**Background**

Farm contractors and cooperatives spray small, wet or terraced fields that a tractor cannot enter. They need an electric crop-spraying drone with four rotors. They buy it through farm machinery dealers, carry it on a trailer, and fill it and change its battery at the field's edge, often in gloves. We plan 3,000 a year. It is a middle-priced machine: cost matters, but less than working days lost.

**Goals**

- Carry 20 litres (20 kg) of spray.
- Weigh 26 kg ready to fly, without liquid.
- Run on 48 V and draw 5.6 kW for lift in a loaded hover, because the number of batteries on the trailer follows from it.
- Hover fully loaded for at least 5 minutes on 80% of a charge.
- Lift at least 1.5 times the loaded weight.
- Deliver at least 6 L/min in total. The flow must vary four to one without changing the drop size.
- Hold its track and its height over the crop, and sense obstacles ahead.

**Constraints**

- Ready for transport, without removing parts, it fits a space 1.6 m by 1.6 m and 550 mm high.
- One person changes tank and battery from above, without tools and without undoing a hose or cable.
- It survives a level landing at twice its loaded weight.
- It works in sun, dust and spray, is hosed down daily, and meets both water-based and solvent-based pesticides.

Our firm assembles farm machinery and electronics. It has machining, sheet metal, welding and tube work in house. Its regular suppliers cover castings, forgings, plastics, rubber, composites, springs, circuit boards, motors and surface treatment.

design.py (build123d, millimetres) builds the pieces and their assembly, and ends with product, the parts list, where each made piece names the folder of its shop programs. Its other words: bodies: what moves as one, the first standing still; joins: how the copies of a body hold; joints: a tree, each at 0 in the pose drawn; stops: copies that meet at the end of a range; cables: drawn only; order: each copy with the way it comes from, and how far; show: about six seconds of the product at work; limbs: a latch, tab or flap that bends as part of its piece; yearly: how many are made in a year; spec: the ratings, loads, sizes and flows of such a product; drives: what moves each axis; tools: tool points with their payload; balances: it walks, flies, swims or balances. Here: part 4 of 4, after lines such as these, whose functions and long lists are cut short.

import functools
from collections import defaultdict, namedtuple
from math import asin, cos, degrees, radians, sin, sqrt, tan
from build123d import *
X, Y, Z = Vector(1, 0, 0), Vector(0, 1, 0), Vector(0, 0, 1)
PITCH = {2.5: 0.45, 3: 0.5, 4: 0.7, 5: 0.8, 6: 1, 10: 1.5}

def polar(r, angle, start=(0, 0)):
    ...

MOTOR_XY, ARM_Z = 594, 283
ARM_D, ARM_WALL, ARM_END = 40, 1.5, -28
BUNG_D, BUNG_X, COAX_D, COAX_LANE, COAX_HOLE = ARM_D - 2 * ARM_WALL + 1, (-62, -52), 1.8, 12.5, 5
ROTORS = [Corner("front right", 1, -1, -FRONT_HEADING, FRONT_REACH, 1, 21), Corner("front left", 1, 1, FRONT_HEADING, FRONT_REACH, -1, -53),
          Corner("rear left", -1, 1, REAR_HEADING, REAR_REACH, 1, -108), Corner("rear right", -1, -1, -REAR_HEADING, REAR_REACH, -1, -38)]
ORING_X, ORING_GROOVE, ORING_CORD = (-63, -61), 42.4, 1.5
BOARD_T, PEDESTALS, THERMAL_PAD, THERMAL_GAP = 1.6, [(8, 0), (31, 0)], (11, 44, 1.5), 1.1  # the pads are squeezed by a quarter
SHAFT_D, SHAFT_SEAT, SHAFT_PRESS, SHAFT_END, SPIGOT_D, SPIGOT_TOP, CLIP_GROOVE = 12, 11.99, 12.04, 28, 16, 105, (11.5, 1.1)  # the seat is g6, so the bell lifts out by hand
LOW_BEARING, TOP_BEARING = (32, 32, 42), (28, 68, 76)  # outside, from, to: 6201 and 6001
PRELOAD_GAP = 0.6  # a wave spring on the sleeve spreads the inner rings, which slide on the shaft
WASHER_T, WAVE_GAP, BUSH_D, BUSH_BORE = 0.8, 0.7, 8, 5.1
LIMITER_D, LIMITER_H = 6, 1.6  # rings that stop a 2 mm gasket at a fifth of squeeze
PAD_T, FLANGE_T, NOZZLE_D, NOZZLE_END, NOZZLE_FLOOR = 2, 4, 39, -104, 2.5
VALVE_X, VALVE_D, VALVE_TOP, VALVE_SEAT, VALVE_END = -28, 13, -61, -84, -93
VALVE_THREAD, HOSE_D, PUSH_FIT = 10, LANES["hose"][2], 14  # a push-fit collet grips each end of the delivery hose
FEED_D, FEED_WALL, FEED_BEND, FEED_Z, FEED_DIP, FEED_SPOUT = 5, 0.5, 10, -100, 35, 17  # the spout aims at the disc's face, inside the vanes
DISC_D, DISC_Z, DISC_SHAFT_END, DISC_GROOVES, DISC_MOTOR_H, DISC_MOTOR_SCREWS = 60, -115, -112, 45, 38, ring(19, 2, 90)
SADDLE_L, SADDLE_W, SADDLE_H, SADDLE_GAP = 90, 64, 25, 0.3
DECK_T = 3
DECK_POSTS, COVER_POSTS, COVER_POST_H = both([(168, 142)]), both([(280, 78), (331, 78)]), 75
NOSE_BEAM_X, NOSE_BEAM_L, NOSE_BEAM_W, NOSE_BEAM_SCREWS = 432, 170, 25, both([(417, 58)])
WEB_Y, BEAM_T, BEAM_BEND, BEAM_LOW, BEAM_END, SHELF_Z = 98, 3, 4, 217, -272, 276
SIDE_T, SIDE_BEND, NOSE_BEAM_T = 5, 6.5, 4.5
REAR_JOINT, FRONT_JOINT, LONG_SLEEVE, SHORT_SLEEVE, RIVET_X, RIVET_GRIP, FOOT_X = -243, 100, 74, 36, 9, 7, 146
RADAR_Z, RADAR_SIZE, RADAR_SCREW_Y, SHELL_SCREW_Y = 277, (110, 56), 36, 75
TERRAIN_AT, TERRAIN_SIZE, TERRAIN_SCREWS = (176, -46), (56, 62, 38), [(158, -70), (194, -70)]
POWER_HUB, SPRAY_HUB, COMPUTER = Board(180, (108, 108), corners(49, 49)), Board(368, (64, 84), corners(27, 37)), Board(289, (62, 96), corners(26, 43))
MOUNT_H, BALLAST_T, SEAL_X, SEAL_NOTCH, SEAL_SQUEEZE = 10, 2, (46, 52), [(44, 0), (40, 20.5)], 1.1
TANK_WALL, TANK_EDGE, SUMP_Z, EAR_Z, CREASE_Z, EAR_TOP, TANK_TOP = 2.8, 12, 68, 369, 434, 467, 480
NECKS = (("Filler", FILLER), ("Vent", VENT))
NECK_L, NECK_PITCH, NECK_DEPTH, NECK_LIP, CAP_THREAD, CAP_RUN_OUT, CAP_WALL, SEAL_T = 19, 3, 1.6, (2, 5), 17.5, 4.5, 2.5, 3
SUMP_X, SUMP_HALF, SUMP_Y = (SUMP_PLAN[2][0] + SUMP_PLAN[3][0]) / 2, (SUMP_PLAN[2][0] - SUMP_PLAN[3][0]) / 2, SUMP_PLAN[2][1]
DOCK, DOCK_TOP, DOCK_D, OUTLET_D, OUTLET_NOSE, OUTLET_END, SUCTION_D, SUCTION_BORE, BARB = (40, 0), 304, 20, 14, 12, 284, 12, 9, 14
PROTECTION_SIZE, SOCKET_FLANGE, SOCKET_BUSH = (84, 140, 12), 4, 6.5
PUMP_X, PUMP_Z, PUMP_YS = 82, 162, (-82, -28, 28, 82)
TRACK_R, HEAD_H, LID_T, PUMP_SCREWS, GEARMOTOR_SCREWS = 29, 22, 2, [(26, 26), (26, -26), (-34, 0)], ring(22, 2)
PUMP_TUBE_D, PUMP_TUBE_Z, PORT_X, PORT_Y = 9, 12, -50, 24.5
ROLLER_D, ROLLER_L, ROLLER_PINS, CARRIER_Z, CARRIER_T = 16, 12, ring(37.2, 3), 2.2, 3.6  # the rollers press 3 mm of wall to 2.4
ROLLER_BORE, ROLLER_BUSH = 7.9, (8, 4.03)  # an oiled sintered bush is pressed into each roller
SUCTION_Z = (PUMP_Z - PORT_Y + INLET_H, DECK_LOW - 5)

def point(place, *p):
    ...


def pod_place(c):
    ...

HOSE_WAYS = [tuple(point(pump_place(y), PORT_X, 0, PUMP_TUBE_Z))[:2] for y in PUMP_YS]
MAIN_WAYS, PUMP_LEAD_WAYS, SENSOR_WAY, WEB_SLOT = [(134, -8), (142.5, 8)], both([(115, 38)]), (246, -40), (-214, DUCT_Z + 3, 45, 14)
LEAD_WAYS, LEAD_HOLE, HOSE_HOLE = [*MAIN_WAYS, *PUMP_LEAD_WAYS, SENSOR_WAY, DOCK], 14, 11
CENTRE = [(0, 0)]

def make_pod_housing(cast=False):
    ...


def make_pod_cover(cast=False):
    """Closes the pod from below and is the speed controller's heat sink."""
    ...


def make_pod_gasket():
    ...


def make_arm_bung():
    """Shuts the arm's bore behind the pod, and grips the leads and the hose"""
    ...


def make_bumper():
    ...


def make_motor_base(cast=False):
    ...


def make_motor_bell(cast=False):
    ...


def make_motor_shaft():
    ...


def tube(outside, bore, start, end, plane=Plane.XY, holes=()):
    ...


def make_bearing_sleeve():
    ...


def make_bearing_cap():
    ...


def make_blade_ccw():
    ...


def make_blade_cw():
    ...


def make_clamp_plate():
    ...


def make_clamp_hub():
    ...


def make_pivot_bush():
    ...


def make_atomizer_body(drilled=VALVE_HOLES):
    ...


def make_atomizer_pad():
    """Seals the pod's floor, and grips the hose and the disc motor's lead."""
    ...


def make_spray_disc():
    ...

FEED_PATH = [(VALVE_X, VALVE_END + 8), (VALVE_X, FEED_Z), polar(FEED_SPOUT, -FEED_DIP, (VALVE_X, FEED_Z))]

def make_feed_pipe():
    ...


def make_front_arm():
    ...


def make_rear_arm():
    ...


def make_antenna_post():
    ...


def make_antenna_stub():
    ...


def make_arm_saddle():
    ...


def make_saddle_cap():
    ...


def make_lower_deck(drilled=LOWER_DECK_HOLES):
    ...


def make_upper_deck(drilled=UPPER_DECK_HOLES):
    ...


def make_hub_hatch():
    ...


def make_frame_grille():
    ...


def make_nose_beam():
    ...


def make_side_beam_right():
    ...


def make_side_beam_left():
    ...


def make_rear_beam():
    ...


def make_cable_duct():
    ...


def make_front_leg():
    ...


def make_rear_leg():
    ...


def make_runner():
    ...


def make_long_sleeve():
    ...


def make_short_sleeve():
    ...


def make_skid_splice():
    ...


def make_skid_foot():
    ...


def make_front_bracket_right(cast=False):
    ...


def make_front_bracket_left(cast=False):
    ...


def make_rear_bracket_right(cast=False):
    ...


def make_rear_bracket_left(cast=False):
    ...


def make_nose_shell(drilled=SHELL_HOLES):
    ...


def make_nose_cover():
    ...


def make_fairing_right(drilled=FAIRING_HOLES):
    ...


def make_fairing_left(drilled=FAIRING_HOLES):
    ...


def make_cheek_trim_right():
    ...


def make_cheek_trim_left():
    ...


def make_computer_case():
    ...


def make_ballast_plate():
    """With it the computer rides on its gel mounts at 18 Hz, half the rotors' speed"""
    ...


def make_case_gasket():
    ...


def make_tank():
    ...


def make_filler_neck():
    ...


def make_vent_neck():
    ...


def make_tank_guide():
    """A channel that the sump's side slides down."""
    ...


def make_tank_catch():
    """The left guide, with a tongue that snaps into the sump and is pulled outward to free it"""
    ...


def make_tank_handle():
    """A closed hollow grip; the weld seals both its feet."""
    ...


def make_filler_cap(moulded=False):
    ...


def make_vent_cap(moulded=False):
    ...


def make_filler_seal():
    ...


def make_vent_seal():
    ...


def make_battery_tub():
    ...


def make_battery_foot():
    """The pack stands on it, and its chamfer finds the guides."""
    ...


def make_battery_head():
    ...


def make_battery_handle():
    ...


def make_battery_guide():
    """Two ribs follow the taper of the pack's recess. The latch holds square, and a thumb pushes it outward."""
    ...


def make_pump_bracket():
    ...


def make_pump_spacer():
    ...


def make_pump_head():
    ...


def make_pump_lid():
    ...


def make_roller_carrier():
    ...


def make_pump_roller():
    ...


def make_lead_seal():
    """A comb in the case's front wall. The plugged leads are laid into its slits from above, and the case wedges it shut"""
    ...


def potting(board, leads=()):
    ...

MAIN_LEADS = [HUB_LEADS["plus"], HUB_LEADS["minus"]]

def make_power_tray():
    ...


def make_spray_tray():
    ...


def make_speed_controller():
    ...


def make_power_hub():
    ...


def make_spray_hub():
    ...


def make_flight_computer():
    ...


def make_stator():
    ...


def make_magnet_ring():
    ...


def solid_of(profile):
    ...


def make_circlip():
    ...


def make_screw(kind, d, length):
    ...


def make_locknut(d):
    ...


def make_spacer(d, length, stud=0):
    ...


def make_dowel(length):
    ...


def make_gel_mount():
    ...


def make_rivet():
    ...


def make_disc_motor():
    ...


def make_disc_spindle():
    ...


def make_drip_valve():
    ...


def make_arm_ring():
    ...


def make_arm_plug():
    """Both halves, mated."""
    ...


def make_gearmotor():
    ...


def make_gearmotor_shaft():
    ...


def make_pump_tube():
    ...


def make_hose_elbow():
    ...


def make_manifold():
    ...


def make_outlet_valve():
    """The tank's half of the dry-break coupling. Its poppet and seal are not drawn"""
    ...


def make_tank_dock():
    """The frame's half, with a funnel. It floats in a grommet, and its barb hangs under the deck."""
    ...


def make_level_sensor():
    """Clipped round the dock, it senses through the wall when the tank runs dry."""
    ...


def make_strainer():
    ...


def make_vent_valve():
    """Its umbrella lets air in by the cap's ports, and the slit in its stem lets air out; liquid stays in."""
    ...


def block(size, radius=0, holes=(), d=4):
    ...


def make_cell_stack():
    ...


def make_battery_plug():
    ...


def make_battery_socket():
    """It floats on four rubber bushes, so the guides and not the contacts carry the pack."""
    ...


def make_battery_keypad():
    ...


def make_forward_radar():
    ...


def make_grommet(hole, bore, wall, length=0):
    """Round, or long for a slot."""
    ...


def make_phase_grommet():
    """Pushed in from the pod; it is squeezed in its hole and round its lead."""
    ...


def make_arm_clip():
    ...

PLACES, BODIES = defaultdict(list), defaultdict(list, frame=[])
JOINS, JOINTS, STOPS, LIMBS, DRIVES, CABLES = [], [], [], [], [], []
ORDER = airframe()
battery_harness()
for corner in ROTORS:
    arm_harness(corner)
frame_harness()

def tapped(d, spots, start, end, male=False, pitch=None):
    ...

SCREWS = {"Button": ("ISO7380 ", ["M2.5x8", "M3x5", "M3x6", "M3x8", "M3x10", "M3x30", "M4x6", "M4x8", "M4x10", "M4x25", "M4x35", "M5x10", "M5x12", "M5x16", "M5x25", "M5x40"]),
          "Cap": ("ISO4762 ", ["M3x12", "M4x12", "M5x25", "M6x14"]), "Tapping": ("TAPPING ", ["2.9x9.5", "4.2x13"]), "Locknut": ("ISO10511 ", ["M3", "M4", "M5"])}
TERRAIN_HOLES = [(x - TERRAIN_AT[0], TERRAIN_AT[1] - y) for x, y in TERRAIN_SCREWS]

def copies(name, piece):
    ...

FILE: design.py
if __name__ == "__main__":
    assembly = Compound(children=[
        *copies("Pod housing", make_pod_housing()),  # Pod housing
        *copies("Pod cover", make_pod_cover()),  # Pod cover
        *copies("Motor base", make_motor_base()),  # Motor base
        *copies("Motor bell", make_motor_bell()),  # Motor bell
        *copies("Front bracket right", make_front_bracket_right()),  # Front bracket right
        *copies("Front bracket left", make_front_bracket_left()),  # Front bracket left
        *copies("Rear bracket right", make_rear_bracket_right()),  # Rear bracket right
        *copies("Rear bracket left", make_rear_bracket_left()),  # Rear bracket left
        *copies("Computer case", make_computer_case()),  # Computer case
        *copies("Lower deck", make_lower_deck()),  # Lower deck
        *copies("Upper deck", make_upper_deck()),  # Upper deck
        *copies("Arm saddle", make_arm_saddle()),  # Arm saddle
        *copies("Saddle cap", make_saddle_cap()),  # Saddle cap
        *copies("Front arm", make_front_arm()),  # Front arm
        *copies("Rear arm", make_rear_arm()),  # Rear arm
        *copies("Clamp plate", make_clamp_plate()),  # Clamp plate
        *copies("Clamp hub", make_clamp_hub()),  # Clamp hub
        *copies("Front leg", make_front_leg()),  # Front leg
        *copies("Rear leg", make_rear_leg()),  # Rear leg
        *copies("Runner", make_runner()),  # Runner
        *copies("Long sleeve", make_long_sleeve()),  # Long sleeve
        *copies("Short sleeve", make_short_sleeve()),  # Short sleeve
        *copies("Skid splice", make_skid_splice()),  # Skid splice
        *copies("Nose beam", make_nose_beam()),  # Nose beam
        *copies("Side beam right", make_side_beam_right()),  # Side beam right
        *copies("Side beam left", make_side_beam_left()),  # Side beam left
        *copies("Rear beam", make_rear_beam()),  # Rear beam
        *copies("Pump bracket", make_pump_bracket()),  # Pump bracket
        *copies("Pump spacer", make_pump_spacer()),  # Pump spacer
        *copies("Frame grille", make_frame_grille()),  # Frame grille
        *copies("Hub hatch", make_hub_hatch()),  # Hub hatch
        *copies("Motor shaft", make_motor_shaft()),  # Motor shaft
        *copies("Pivot bush", make_pivot_bush()),  # Pivot bush
        *copies("Feed pipe", make_feed_pipe()),  # Feed pipe
        *copies("Bearing sleeve", make_bearing_sleeve()),  # Bearing sleeve
        *copies("Blade CCW", make_blade_ccw()),  # Blade CCW
        *copies("Blade CW", make_blade_cw()),  # Blade CW
        *copies("Bearing cap", make_bearing_cap()),  # Bearing cap
        *copies("Atomizer body", make_atomizer_body()),  # Atomizer body
        *copies("Battery guide", make_battery_guide()),  # Battery guide
        *copies("Tank guide", make_tank_guide()),  # Tank guide
        *copies("Tank catch", make_tank_catch()),  # Tank catch
        *copies("Power tray", make_power_tray()),  # Power tray
        *copies("Spray tray", make_spray_tray()),  # Spray tray
        *copies("Battery foot", make_battery_foot()),  # Battery foot
        *copies("Ballast plate", make_ballast_plate()),  # Ballast plate
        *copies("Pump head", make_pump_head()),  # Pump head
        *copies("Pump lid", make_pump_lid()),  # Pump lid
        *copies("Spray disc", make_spray_disc()),  # Spray disc
        *copies("Roller carrier", make_roller_carrier()),  # Roller carrier
        *copies("Pump roller", make_pump_roller()),  # Pump roller
        *copies("Nose shell", make_nose_shell()),  # Nose shell
        *copies("Fairing right", make_fairing_right()),  # Fairing right
        *copies("Fairing left", make_fairing_left()),  # Fairing left
        *copies("Antenna post", make_antenna_post()),  # Antenna post
        *copies("Antenna stub", make_antenna_stub()),  # Antenna stub
        *copies("Cable duct", make_cable_duct()),  # Cable duct
        *copies("Nose cover", make_nose_cover()),  # Nose cover
        *copies("Cheek trim right", make_cheek_trim_right()),  # Cheek trim right
        *copies("Cheek trim left", make_cheek_trim_left()),  # Cheek trim left
        *copies("Battery tub", make_battery_tub()),  # Battery tub
        *copies("Battery head", make_battery_head()),  # Battery head
        *copies("Battery handle", make_battery_handle()),  # Battery handle
        *copies("Tank", make_tank()),  # Tank
        *copies("Tank handle", make_tank_handle()),  # Tank handle
        *copies("Filler neck", make_filler_neck()),  # Filler neck
        *copies("Vent neck", make_vent_neck()),  # Vent neck
        *copies("Filler cap", make_filler_cap()),  # Filler cap
        *copies("Vent cap", make_vent_cap()),  # Vent cap
        *copies("Bumper", make_bumper()),  # Bumper
        *copies("Atomizer pad", make_atomizer_pad()),  # Atomizer pad
        *copies("Case gasket", make_case_gasket()),  # Case gasket
        *copies("Pod gasket", make_pod_gasket()),  # Pod gasket
        *copies("Arm bung", make_arm_bung()),  # Arm bung
        *copies("Lead seal", make_lead_seal()),  # Lead seal
        *copies("Skid foot", make_skid_foot()),  # Skid foot
        *copies("Filler seal", make_filler_seal()),  # Filler seal
        *copies("Vent seal", make_vent_seal()),  # Vent seal
        *copies("Stator", make_stator()),  # Stator
        *copies("Magnet ring", make_magnet_ring()),  # Magnet ring
        *copies("Top bearing inner", tube(17.1, SHAFT_D, 0, 8)),  # Top bearing inner
        *copies("Top bearing outer", tube(TOP_BEARING[0], 17.2, 0, 8)),  # Top bearing outer
        *copies("Low bearing inner", tube(18.4, SHAFT_D, 0, 10)),  # Low bearing inner
        *copies("Low bearing outer", tube(LOW_BEARING[0], 18.5, 0, 10)),  # Low bearing outer
        *copies("Circlip", make_circlip()),  # Circlip
        *copies("Blade washer", tube(16, 8.4, 0, WASHER_T)),  # Blade washer
        *copies("Blade spring", tube(16, 8.4, 0, 0.5)),  # Blade spring
        *copies("Bearing spring", tube(16, SHAFT_D + 0.2, 0, PRELOAD_GAP + 0.2)),  # Bearing spring
        *copies("Sealing washer", tube(8, 4.1, 0, 1)),  # Sealing washer
        *copies("Arm ring", make_arm_ring()),  # Arm ring
        *copies("Arm plug", make_arm_plug()),  # Arm plug
        *copies("Breather", solid_of([(0, 0), (4.5, 0), (4.5, 0.4), (0, 0.4)])),  # Breather
        *copies("Roller pin", make_dowel(18)),  # Roller pin
        *copies("Tank rest", solid_of([(0, 0), (10, 0), (9, -4), (0, -4)])),  # Tank rest
        *copies("Gel mount", make_gel_mount()),  # Gel mount
        *copies("Clinch nut", solid_of([(1.5, -0.9), (2.1, -0.9), (2.1, 0), (3.15, 0), (3.15, 1.5), (1.5, 1.5)])),  # Clinch nut
        *copies("Roller bush", tube(*ROLLER_BUSH, 0, ROLLER_L)),  # Roller bush
        *copies("Power potting", potting(POWER_HUB, MAIN_LEADS)),  # Power potting
        *copies("Spray potting", potting(SPRAY_HUB)),  # Spray potting
        *copies("Rivet", make_rivet()),  # Rivet
        *copies("Deck post", make_spacer(5, 2 * SADDLE_H, 9)),  # Deck post
        *copies("Cover post", make_spacer(4, COVER_POST_H)),  # Cover post
        *copies("Arm clip", make_arm_clip()),  # Arm clip
        *copies("Limiter", tube(LIMITER_D, 3.2, 0, LIMITER_H)),  # Limiter
        *copies("Phase grommet", make_phase_grommet()),  # Phase grommet
        *copies("Hose grommet", make_grommet(HOSE_HOLE, 9, DECK_T)),  # Hose grommet
        *copies("Lead grommet", make_grommet(LEAD_HOLE, 12, DECK_T)),  # Lead grommet
        *copies("Slot grommet", make_grommet(WEB_SLOT[3], 12, SIDE_T, WEB_SLOT[2])),  # Slot grommet
        *copies("Coax grommet", tube(COAX_HOLE + 0.2, COAX_D, ARM_D / 2 - 2, ARM_D / 2 + 0.5)),  # Coax grommet
        *copies("Disc motor", make_disc_motor()),  # Disc motor
        *copies("Disc spindle", make_disc_spindle()),  # Disc spindle
        *copies("Pump gearmotor", make_gearmotor()),  # Pump gearmotor
        *copies("Gearmotor shaft", make_gearmotor_shaft()),  # Gearmotor shaft
        *copies("Thermal pad", block(THERMAL_PAD, 2)),  # Thermal pad
        *copies("Battery management", block(PROTECTION_SIZE, 3)),  # Battery management
        *copies("Terrain radar", block(TERRAIN_SIZE, 6, TERRAIN_HOLES)),  # Terrain radar
        *copies("RTK antenna", solid_of([(0, 0), (12, 0), (12, 55), (0, 55)])),  # RTK antenna
        *copies("Link antenna", solid_of([(0, 0), (7, 0), (7, 60), (0, 60)])),  # Link antenna
        *copies("Speed controller", make_speed_controller()),  # Speed controller
        *copies("Power hub", make_power_hub()),  # Power hub
        *copies("Spray hub", make_spray_hub()),  # Spray hub
        *copies("Flight computer", make_flight_computer()),  # Flight computer
        *copies("Pump tube", make_pump_tube()),  # Pump tube
        *copies("Hose elbow", make_hose_elbow()),  # Hose elbow
        *copies("Hose clamp", tube(PUMP_TUBE_D + 0.8, PUMP_TUBE_D - 0.4, 0, 5, Plane.YZ)),  # Hose clamp
        *copies("Manifold", make_manifold()),  # Manifold
        *copies("Drip valve", make_drip_valve()),  # Drip valve
        *copies("Outlet valve", make_outlet_valve()),  # Outlet valve
        *copies("Tank dock", make_tank_dock()),  # Tank dock
        *copies("Suction hose", tube(SUCTION_D, SUCTION_BORE, *SUCTION_Z)),  # Suction hose
        *copies("Suction clamp", tube(SUCTION_D + 0.8, SUCTION_D - 0.4, 0, 6)),  # Suction clamp
        *copies("Level sensor", make_level_sensor()),  # Level sensor
        *copies("Strainer", make_strainer()),  # Strainer
        *copies("Vent valve", make_vent_valve()),  # Vent valve
        *copies("Cell stack", make_cell_stack()),  # Cell stack
        *copies("Battery plug", make_battery_plug()),  # Battery plug
        *copies("Battery socket", make_battery_socket()),  # Battery socket
        *copies("Socket bush", make_grommet(SOCKET_BUSH, 3.1, SOCKET_FLANGE)),  # Socket bush
        *copies("Battery keypad", make_battery_keypad()),  # Battery keypad
        *copies("Forward radar", make_forward_radar()),  # Forward radar
        *copies("Button M2.5x8", make_screw("button", 2.5, 8)),  # Button M2.5x8
        *copies("Button M3x6", make_screw("button", 3, 6)),  # Button M3x6
        *copies("Button M3x8", make_screw("button", 3, 8)),  # Button M3x8
        *copies("Button M3x10", make_screw("button", 3, 10)),  # Button M3x10
        *copies("Button M3x5", make_screw("button", 3, 5)),  # Button M3x5
        *copies("Button M3x30", make_screw("button", 3, 30)),  # Button M3x30
        *copies("Button M4x6", make_screw("button", 4, 6)),  # Button M4x6
        *copies("Button M4x8", make_screw("button", 4, 8)),  # Button M4x8
        *copies("Button M4x10", make_screw("button", 4, 10)),  # Button M4x10
        *copies("Button M4x25", make_screw("button", 4, 25)),  # Button M4x25
        *copies("Button M4x35", make_screw("button", 4, 35)),  # Button M4x35
        *copies("Button M5x10", make_screw("button", 5, 10)),  # Button M5x10
        *copies("Button M5x12", make_screw("button", 5, 12)),  # Button M5x12
        *copies("Button M5x16", make_screw("button", 5, 16)),  # Button M5x16
        *copies("Button M5x25", make_screw("button", 5, 25)),  # Button M5x25
        *copies("Button M5x40", make_screw("button", 5, 40)),  # Button M5x40
        *copies("Cap M3x12", make_screw("cap", 3, 12)),  # Cap M3x12
        *copies("Cap M4x12", make_screw("cap", 4, 12)),  # Cap M4x12
        *copies("Cap M5x25", make_screw("cap", 5, 25)),  # Cap M5x25
        *copies("Cap M6x14", make_screw("cap", 6, 14)),  # Cap M6x14
        *copies("Tapping 2.9x9.5", make_screw("pan", 2.9, 9.5)),  # Tapping 2.9x9.5
        *copies("Tapping 4.2x13", make_screw("pan", 4.2, 13)),  # Tapping 4.2x13
        *copies("Locknut M3", make_locknut(3)),  # Locknut M3
        *copies("Locknut M4", make_locknut(4)),  # Locknut M4
        *copies("Locknut M5", make_locknut(5)),  # Locknut M5
    ])

RED_PAINT, RED, BLACK_PAINT, BLACK, NATURAL, DARK_METAL = "#d8321e paint", "#d8321e plastic", "#202022 paint", "#1d1d1f plastic", "#eee6d2 plastic", "#26262a anodised"
DIE_CAST, BAR, SHEET, PROFILE, NYLON, BLADE_STOCK = "aluminium A380", "aluminium 6061-T6", "aluminium 5052-H32", "aluminium 6063-T6", "PA6-GF30", "PPS-GF40"
MADE = [(DIE_CAST, RED_PAINT, ["Pod housing", "Pod cover", "Motor base", "Motor bell"]),
        (DIE_CAST, BLACK_PAINT, ["Front bracket right", "Front bracket left", "Rear bracket right", "Rear bracket left"]),
        (DIE_CAST, "aluminium", ["Computer case"]),
        (BAR, DARK_METAL, ["Lower deck", "Upper deck", "Arm saddle", "Saddle cap", "Front arm", "Rear arm", "Clamp plate", "Clamp hub", "Front leg", "Rear leg", "Runner", "Long sleeve", "Short sleeve", "Skid splice"]),
        (PROFILE, DARK_METAL, ["Nose beam"]),
        (SHEET, DARK_METAL, ["Side beam right", "Side beam left", "Rear beam", "Pump bracket", "Pump spacer", "Hub hatch", "Frame grille"]),
        ("stainless steel 303", "stainless steel", ["Motor shaft", "Pivot bush"]),
        ("stainless steel 316", "stainless steel", ["Feed pipe"]),
        ("stainless steel 304", "stainless steel", ["Ballast plate"]),
        ("copper", "copper", ["Bearing sleeve"]),
        (BLADE_STOCK, BLACK, ["Blade CCW", "Blade CW"]),
        (NYLON, BLACK, ["Bearing cap", "Atomizer body", "Battery guide", "Tank guide", "Tank catch", "Pump head", "Pump lid"]),
        ("acetal (POM)", "#55524c plastic", ["Spray disc", "Roller carrier"]),
        ("acetal (POM)", "white plastic", ["Pump roller"]),
        ("ASA", BLACK, ["Nose shell", "Fairing right", "Fairing left", "Antenna post", "Antenna stub", "Cable duct"]),
        ("ASA", RED, ["Nose cover", "Cheek trim right", "Cheek trim left"]),
        ("PC-ABS V0", "#353133 plastic", ["Battery tub", "Battery head", "Battery foot", "Power tray", "Spray tray"]),
        (NYLON, "#b9bcbc plastic", ["Battery handle"]),
        ("HDPE", NATURAL, ["Tank", "Tank handle", "Filler neck", "Vent neck"]),
        ("PP", NATURAL, ["Filler cap", "Vent cap"]),
        ("FR4", "green plastic", ["Speed controller", "Power hub", "Spray hub", "Flight computer"]),
        ("TPU", BLACK, ["Bumper"]),
        ("rubber EPDM", "black rubber", ["Atomizer pad", "Case gasket", "Lead seal", "Skid foot", "Arm bung"]),
        ("foam", "black rubber", ["Pod gasket"]),
        ("rubber FKM", "black rubber", ["Filler seal", "Vent seal"])]


def bought(name, material, finish, grams, **more):
    return {"bought": name, "material": material, "finish": finish, "grams": grams, **more}


LIFT_MOTOR, DISC_MOTOR = "frameless outrunner motor 88 x 22, 80 rpm/V, 48 V 1500 W", "sealed brushless motor 28 x 38 with driver, 48 V 90 W"
PUMP_MOTOR = "brushless worm gear motor 15:1 with driver and Hall feedback, 560 rpm, 48 V 35 W"
BOUGHT = {
    **{f"{kind} {size}": {"bought": standard + size, "finish": "stainless steel"} for kind, (standard, sizes) in SCREWS.items() for size in sizes},
    **{f"{name} bearing {part}": {"bought": f"BEARING {number}"} for name, number in (("Top", 6001), ("Low", 6201)) for part in ("inner", "outer")},
    "Blade washer": bought("thrust washer 8.4 x 16 x 0.8", "acetal (POM)", BLACK, 0.2), "Blade spring": {"bought": "DIN137 M8"}, "Roller pin": {"bought": "ISO2338 4x18"},
    "Bearing spring": bought("wave spring washer 12.2 x 16, free height 1.6, 30 N", "spring steel", "blackened steel", 0.2, flexible=True),
    "Arm ring": {"bought": f"ORING {ARM_D}x{ORING_CORD}"}, "Sealing washer": bought("bonded sealing washer M4", "stainless steel 304", "stainless steel", 0.3),
    "Breather": bought("self-adhesive vent membrane 9", "PET", "white plastic", 0.05), "Arm plug": bought("sealed in-line connector 70 A with signal pins", NYLON, BLACK, 22),
    "Tank rest": {"bought": "FOOT 20x4"}, "Clinch nut": {"bought": "CLINCH M3"}, "Rivet": {"bought": f"RIVET 4x{RIVET_GRIP}", "finish": "blackened steel"},  # blind rivets
    "Circlip": bought("circlip DIN 471 12 x 1", "spring steel", "blackened steel", 0.5, flexible=True),
    "Deck post": bought("hexagon spacer M5 x 50, male-female", BAR, "aluminium", 7, threads=tapped(5, CENTRE, 2 * SADDLE_H, 2 * SADDLE_H - 12) + tapped(5, CENTRE, 0, -9, True)),
    "Cover post": bought("hexagon spacer M4 x 75, female-female", BAR, "aluminium", 8, threads=tapped(4, CENTRE, COVER_POST_H, COVER_POST_H - 12) + tapped(4, CENTRE, 0, 12)),
    **{f"{name} grommet": bought(f"rubber grommet {size}", "rubber EPDM", "black rubber", grams)
       for name, size, grams in (("Phase", "3.6 x 7.4", 0.5), ("Hose", "9 x 11", 0.3), ("Lead", "12 x 14", 0.4), ("Slot", "oval 42 x 14", 1), ("Coax", "1.8 x 5", 0.1))},
    "Limiter": bought("spacer ring 3.2 x 6 x 1.6", "stainless steel 304", "stainless steel", 0.3), "Hose clamp": bought("spring band hose clip 9", "stainless steel 304", "stainless steel", 0.8),
    "Suction clamp": bought("ear hose clip 12", "stainless steel 304", "stainless steel", 1.2), "Suction hose": bought("suction hose 9 x 12", "rubber FKM", "black rubber", 10),
    "Gel mount": bought("silicone gel vibration mount M3 x 10, male-female, 0.4 N/mm", "silicone", "grey rubber", 1.5, threads=tapped(3, CENTRE, MOUNT_H, MOUNT_H - 6) + tapped(3, CENTRE, 0, -5, True)),
    "Socket bush": bought("rubber isolating grommet M3 with sleeve", "rubber EPDM", "black rubber", 0.5), "Roller bush": bought("oiled sintered bush 4 x 8 x 12, ISO 2795", "sintered bronze", "brass", 3),
    **{f"{name} potting": bought("polyurethane potting compound", "rubber", "grey rubber", grams) for name, grams in (("Power", 130), ("Spray", 60))},
    "Arm clip": bought("tube clip 40", "PA6", BLACK, 8),
    "Stator": bought(LIFT_MOTOR, "copper", "copper", 540), "Magnet ring": bought(LIFT_MOTOR, "steel", "steel", 200),
    "Disc motor": bought(DISC_MOTOR, "steel", "blackened steel", 65, threads=tapped(3, DISC_MOTOR_SCREWS, 0, 5)),
    "Disc spindle": bought(DISC_MOTOR, "stainless steel 316", "stainless steel", 22, threads=tapped(2.5, CENTRE, DISC_SHAFT_END - NOZZLE_END - NOZZLE_FLOOR, DISC_SHAFT_END - NOZZLE_END - NOZZLE_FLOOR + 7)),
    "Pump gearmotor": bought(PUMP_MOTOR, "steel", "blackened steel", 150, threads=tapped(3, GEARMOTOR_SCREWS, -BEAM_T, -BEAM_T - 7)), "Gearmotor shaft": bought(PUMP_MOTOR, "steel", "steel", 12),
    "Pump tube": bought("peristaltic pump hose 6 x 9", "TPE", "#d9c9a0 plastic", 7, tube=PUMP_TUBE_D, flexible=True),
    "Hose elbow": bought("elbow, barb 6 to push-fit 8, for 10 bar", "PP", BLACK, 3), "Manifold": bought("barbed manifold, one to four ways", "PP", BLACK, 15),
    "Drip valve": bought("anti-drip check valve 0.3 bar, push-fit 8 and 5 for 10 bar", "PP", "#cdbb98 plastic", 5, threads=tapped(VALVE_THREAD, CENTRE, VALVE_SEAT, VALVE_END, True)),
    "Outlet valve": bought("dry-break coupling plug with shut-off valve and FKM tank grommet", "PP", BLACK, 6), "Tank dock": bought("dry-break coupling socket with shut-off valve, barb 9", "PP", BLACK, 12),
    "Level sensor": bought("clip-on capacitive liquid sensor 12 V", "PP", BLACK, 9), "Battery keypad": bought("sealed membrane switch with four charge lamps", "PC", "#b9bcbc plastic", 3),
    "Strainer": bought("filler strainer basket 65, 50 mesh", "stainless steel 316", "stainless steel", 25), "Vent valve": bought("two-way umbrella and duckbill vent valve 18", "rubber FKM", "grey rubber", 1),
    "Thermal pad": bought("self-adhesive thermal pad 11 x 44 x 1.5", "silicone", "grey rubber", 2),
    "Cell stack": bought("lithium polymer battery cells 13S, 48 V 18 Ah", "aluminium", "aluminium", 5400),
    "Battery management": bought("battery protection module 13S 48 V 150 A, 300 A for 10 s, with switch, precharge, fuse and thermistor", "FR4", "green plastic", 260),
    "Battery plug": bought("blade battery plug 160 A, 300 A for 10 s, with data pins", NYLON, BLACK, 55), "Battery socket": bought("blade battery socket 160 A, 300 A for 10 s, with data pins", NYLON, BLACK, 70),
    "Forward radar": bought("obstacle radar sensor 24 GHz, 12 V 2.5 W", "PC", "#3c3a3c plastic", 210,
                            threads=[{"male": False, "d": 4, "pitch": PITCH[4], "from": [NOSE_BEAM_X, y, ARM_Z], "to": [NOSE_BEAM_X + 9, y, ARM_Z]} for y in (RADAR_SCREW_Y, -RADAR_SCREW_Y)]),
    "Terrain radar": bought("terrain radar sensor 24 GHz, 12 V 1.5 W", "PC", BLACK, 95, threads=tapped(4, TERRAIN_HOLES, 0, 8)),
    "RTK antenna": bought("helical GNSS antenna 24 x 55", "FR4", "green plastic", 18), "Link antenna": bought("helical link antenna 868 MHz 14 x 60", "FR4", "green plastic", 8),
}


def spin(rotors, pumps=0, discs=0):
    return {**{f"{c.name} rotor": rotors for c in ROTORS}, **{f"{c.name} disc": discs for c in ROTORS}, **{f"pump {k + 1}": pumps for k in range(len(PUMP_YS))}}


def folded(angle):
    return {f"{c.name} blade {k}": angle * side for c in ROTORS for k, side in ((1, 1), (2, -1))}


NECK_THREADS = {f"{name} {piece}": tapped(neck.d, CENTRE, *span, piece == "neck", NECK_PITCH) for name, neck in NECKS for piece, span in (("neck", (-NECK_LIP[1], -NECK_L)), ("cap", (-CAP_THREAD, -CAP_RUN_OUT)))}

PEAK_THRUST = 200


def flow(start, end, bore):
    return {"of": "water", "bar": 0.5, "in": list(start), "out": list(end), "bore": bore}


# The tank feeds the pumps through its pick-up and the coupling; a hose joins each pump to its anti-drip valve.
FLOWS = [{**flow((SUMP_X, 0, EAR_Z), (*DOCK, SUCTION_Z[0]), 6), "bar": 0},
         flow((*DOCK, SUCTION_Z[1] - BARB), (*HOSE_WAYS[1], PUMP_Z + PORT_Y + 16), 4),
         flow(*[point(pod_place(ROTORS[0]), x, 0, z) for x, z in ((VALVE_X, VALVE_TOP - 1), polar(-1, -FEED_DIP, FEED_PATH[-1]))], 3)]

product = {
    "name": "Crop-spraying quadcopter, 20 litre class",  # the tank holds 20.3 litres under its filler
    "yearly": 3000,
    "pieces": {**{name: {"folder": name.lower().replace(" ", "_"), "material": material, "finish": finish, **({"threads": NECK_THREADS[name]} if name in NECK_THREADS else {})}
                  for material, finish, names in MADE for name in names}, **BOUGHT},
    "bodies": dict(BODIES),
    "joins": JOINS,
    "joints": JOINTS,
    "stops": STOPS,
    "limbs": LIMBS,
    "drives": DRIVES,
    "tools": [{"on": "Tank-1", "at": [29, 0, 358], "payload_kg": 20}],
    "balances": True,
    # 48 V, 1.8 A a disc: fused outlet of the speed controller > four-core lead (supply, speed, tacho) > disc motor with its own driver.
    # 48 V, 3 A: fused outlet of the power hub > spray hub > a fuse and a four-core lead (supply, speed, Hall) for each pump motor; the level sensor has a three-core lead to the same hub.
    # 12 V, 0.5 A: 3 A converter on the power hub > flight computer > a fuse for each radar. Each board makes its own 3.3 V. Four coaxial leads join the antennas to the computer.
    # CAN joins computer, hubs, speed controllers and battery. The aircraft has no stop button: the remote's motor cut disarms the controllers, and the button on the battery opens the 48 V rail.
    # The leads have bullet plugs in the pods, and sealed plugs at pumps, sensor and radars; these are not drawn
    "cables": CABLES,
    "order": ORDER,
    "show": [{"move": folded(85), "seconds": 0.8}, {"move": folded(0), "seconds": 0.8}, {"move": spin(720), "seconds": 1.4}, {"move": spin(3600, 1080, 5400), "seconds": 3.5, "steady": True}],
    "spec": {"grams": 26000, "size": [None, None, 550], "volts": 48, "watts": 5600,
             "loads": [{"on": f"Clamp hub-{k}", "newtons": PEAK_THRUST, "way": list(Z)} for k in (1, 3)], "flows": FLOWS},
}
